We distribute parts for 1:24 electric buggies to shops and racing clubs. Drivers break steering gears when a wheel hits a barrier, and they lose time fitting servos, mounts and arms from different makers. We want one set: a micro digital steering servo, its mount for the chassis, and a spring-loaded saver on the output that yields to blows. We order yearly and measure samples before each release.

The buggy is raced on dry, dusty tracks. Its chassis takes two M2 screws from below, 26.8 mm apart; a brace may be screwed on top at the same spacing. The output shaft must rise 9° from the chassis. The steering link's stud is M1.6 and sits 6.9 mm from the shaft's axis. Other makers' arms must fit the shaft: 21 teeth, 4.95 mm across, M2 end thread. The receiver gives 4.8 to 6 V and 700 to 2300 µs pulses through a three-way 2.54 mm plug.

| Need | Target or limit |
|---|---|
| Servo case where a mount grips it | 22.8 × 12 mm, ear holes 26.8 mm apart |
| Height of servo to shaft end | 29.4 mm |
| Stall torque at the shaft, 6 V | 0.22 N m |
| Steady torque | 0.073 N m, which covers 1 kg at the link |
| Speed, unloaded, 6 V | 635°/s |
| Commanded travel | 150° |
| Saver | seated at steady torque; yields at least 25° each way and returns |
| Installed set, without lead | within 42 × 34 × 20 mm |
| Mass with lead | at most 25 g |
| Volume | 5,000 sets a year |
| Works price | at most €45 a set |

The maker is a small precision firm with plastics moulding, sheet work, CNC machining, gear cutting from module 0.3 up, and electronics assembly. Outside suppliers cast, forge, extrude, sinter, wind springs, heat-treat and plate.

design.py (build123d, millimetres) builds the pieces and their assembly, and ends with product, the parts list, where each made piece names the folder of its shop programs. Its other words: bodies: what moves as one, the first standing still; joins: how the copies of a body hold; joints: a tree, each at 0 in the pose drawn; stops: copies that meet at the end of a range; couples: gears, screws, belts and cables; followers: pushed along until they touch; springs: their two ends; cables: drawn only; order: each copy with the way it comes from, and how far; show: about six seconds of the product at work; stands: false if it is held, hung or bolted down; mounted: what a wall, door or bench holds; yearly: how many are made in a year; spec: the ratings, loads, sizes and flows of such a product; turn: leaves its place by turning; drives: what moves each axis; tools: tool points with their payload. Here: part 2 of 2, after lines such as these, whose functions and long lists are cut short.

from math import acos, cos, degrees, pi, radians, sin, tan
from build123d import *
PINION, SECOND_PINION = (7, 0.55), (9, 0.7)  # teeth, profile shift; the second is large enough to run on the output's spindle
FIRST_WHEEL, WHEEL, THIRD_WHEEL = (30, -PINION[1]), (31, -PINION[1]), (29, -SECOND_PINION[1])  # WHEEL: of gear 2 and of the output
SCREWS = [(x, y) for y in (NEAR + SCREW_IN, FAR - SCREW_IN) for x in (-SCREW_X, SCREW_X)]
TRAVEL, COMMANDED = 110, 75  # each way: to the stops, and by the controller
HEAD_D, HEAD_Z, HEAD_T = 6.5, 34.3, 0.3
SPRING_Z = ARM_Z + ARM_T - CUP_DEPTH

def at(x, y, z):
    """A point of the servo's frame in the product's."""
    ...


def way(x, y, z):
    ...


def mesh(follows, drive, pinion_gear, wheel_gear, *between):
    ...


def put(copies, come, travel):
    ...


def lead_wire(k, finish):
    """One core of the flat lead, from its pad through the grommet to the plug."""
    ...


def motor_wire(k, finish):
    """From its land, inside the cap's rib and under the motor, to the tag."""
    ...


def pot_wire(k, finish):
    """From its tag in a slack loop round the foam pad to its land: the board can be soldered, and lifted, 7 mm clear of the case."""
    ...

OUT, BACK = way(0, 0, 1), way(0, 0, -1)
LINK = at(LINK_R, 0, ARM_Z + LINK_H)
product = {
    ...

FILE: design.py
    "stops": [{"joint": "output", "at": end, "between": ["Output gear-1", "Top cover-1"]} for end in (-TRAVEL, TRAVEL)],
    "couples": [
        mesh("gear 3", "output", PINION, WHEEL, "Third pinion-1", "Output gear-1"),
        mesh("gear 2", "gear 3", SECOND_PINION, THIRD_WHEEL, "Second pinion-1", "Third wheel-1"),
        mesh("gear 1", "gear 2", PINION, WHEEL, "First pinion-1", "Second wheel-1"),
        mesh("rotor", "gear 1", PINION, FIRST_WHEEL, "Motor pinion-1", "First wheel-1"),
    ],
    "followers": [{"joint": "saver.slide", "between": ["Saver arm-1", "Saver hub-1"], "toward": -1}],
    "springs": [{"copy": "Saver spring-1", "from": ["arm", at(0, 0, SPRING_Z)], "to": ["output", at(0, 0, HEAD_Z)]}],
    "drives": [{"joint": "output", "by": ["Motor-1", "Motor rotor-1"], "rated": 0.073, "peak": 0.22, "speed": 635, "brake": False}],
    # 1 kg is the servo's steady load at the link, 0.068 N m. Greased (friction 0.15), the saver stays seated to 0.076 N m and gives way up to its stop at 0.12
    "tools": [{"on": "Saver arm-1", "at": LINK, "payload_kg": 1}],
    # Rails: 4.8 to 6 V, 1.2 A at most, from the receiver over the lead's red and brown cores to J1; 3.3 V, 5 mA, from regulator U2 on the board.
    # Command: pulses of 700 to 2300 us (150 deg) over the orange core to J1.3, and through R1 to controller U1.
    # Motor: H-bridge Q1 to Q4 (5 A), its high sides switched and interlocked by Q5 and Q6, two wires from the lands M1. Potentiometer: 3.3 V, ground and its wiper to U1's converter, three wires from the pads RV1.
    # There is no brake, fan or stop button: pulling the plug cuts the drive. No wire crosses a joint.
    "cables": [
        lead_wire(0, "#5a4034 plastic"), lead_wire(1, "#b0142d plastic"), lead_wire(2, "#f09a50 plastic"),
        motor_wire(0, "red plastic"), motor_wire(1, "black plastic"),
        pot_wire(0, "red plastic"), pot_wire(1, "white plastic"), pot_wire(2, "black plastic"),
    ],
    # Teeth, bores and cam are greased; motor screws, ear screws and retainer take thread locker. The potentiometer's wires go on its tags before the middle case;
    # they, the motor's and the lead, threaded through the cap, are soldered to the board outside the case. Cables have no step of their own
    "order": [
        {"group": "motor", "steps": [{"put": ["Motor-1", "Motor rotor-1"]}, put("Motor pinion-1", OUT, 4)]},
        {"group": "gear 1", "steps": [{"put": ["First pinion-1"]}, put("First wheel-1", BACK, 3)]},
        {"group": "gear 2", "steps": [{"put": ["Second pinion-1"]}, put("Second wheel-1", BACK, 3)]},
        {"group": "gear 3", "steps": [{"put": ["Third pinion-1"]}, put("Third wheel-1", BACK, 3)]},
        {"group": "output", "steps": [{"put": ["Output gear-1"]}, put(["Bearing inner-1", "Bearing outer-1"], OUT, 9)]},
        {"group": "cap", "steps": [{"put": ["Bottom cap-1"]}, put("Grommet-1", way(0, -1, 0), 4)]},
        {"group": "board", "steps": [{"put": ["Control board-1"]}, put("Foam pad-1", OUT, 6)]},
        {"group": "servo", "steps": [
            {"put": ["Gear deck-1"]},
            put(["Output bush-1", "Idler pin-1"], OUT, 8),
            put("@motor", BACK, 10),
            put(["Motor screw-1", "Motor screw-2"], OUT, 6),
            put(["Potentiometer-1", "Potentiometer shaft-1"], BACK, 14),
            put("@gear 1", OUT, 9), put("@gear 2", OUT, 9), put("@gear 3", OUT, 9), put("@output", OUT, 13),
            put("Top cover-1", OUT, 16),
            put("Middle case-1", BACK, 16),
            put("@board", BACK, 12),
            put("@cap", BACK, 8),
            put([f"Case screw-{k + 1}" for k in range(len(SCREWS))], BACK, 20),
        ]},
        {"put": ["@servo"]},
        put("Mount-1", way(-1, 0, 0), 20),
        put(["Ear screw-1", "Ear screw-2"], OUT, 18),
        # the servo is centred under power before the hub goes on
        put("Saver hub-1", OUT, 6), put("Saver arm-1", OUT, 6), put("Saver spring-1", OUT, 6), put("Saver retainer-1", OUT, 10),
        put("Plug-1", [0, 0, 1], 10),
    ],
    "show": [
        {"move": {"output": COMMANDED}, "seconds": 1}, {"move": {"output": -COMMANDED}, "seconds": 2}, {"move": {"output": 0}, "seconds": 1},
        {"move": {"saver.turn": 25}, "seconds": 0.5}, {"move": {"saver.turn": -25}, "seconds": 1}, {"move": {"saver.turn": 0}, "seconds": 0.5},
    ],
    "mounted": ["Mount-1"],
    "stands": False,
    "spec": {
        "grams": 19,
        "volts": 6,
        "loads": [{"joint": "output", "newton_metres": 0.22}],
    },
}
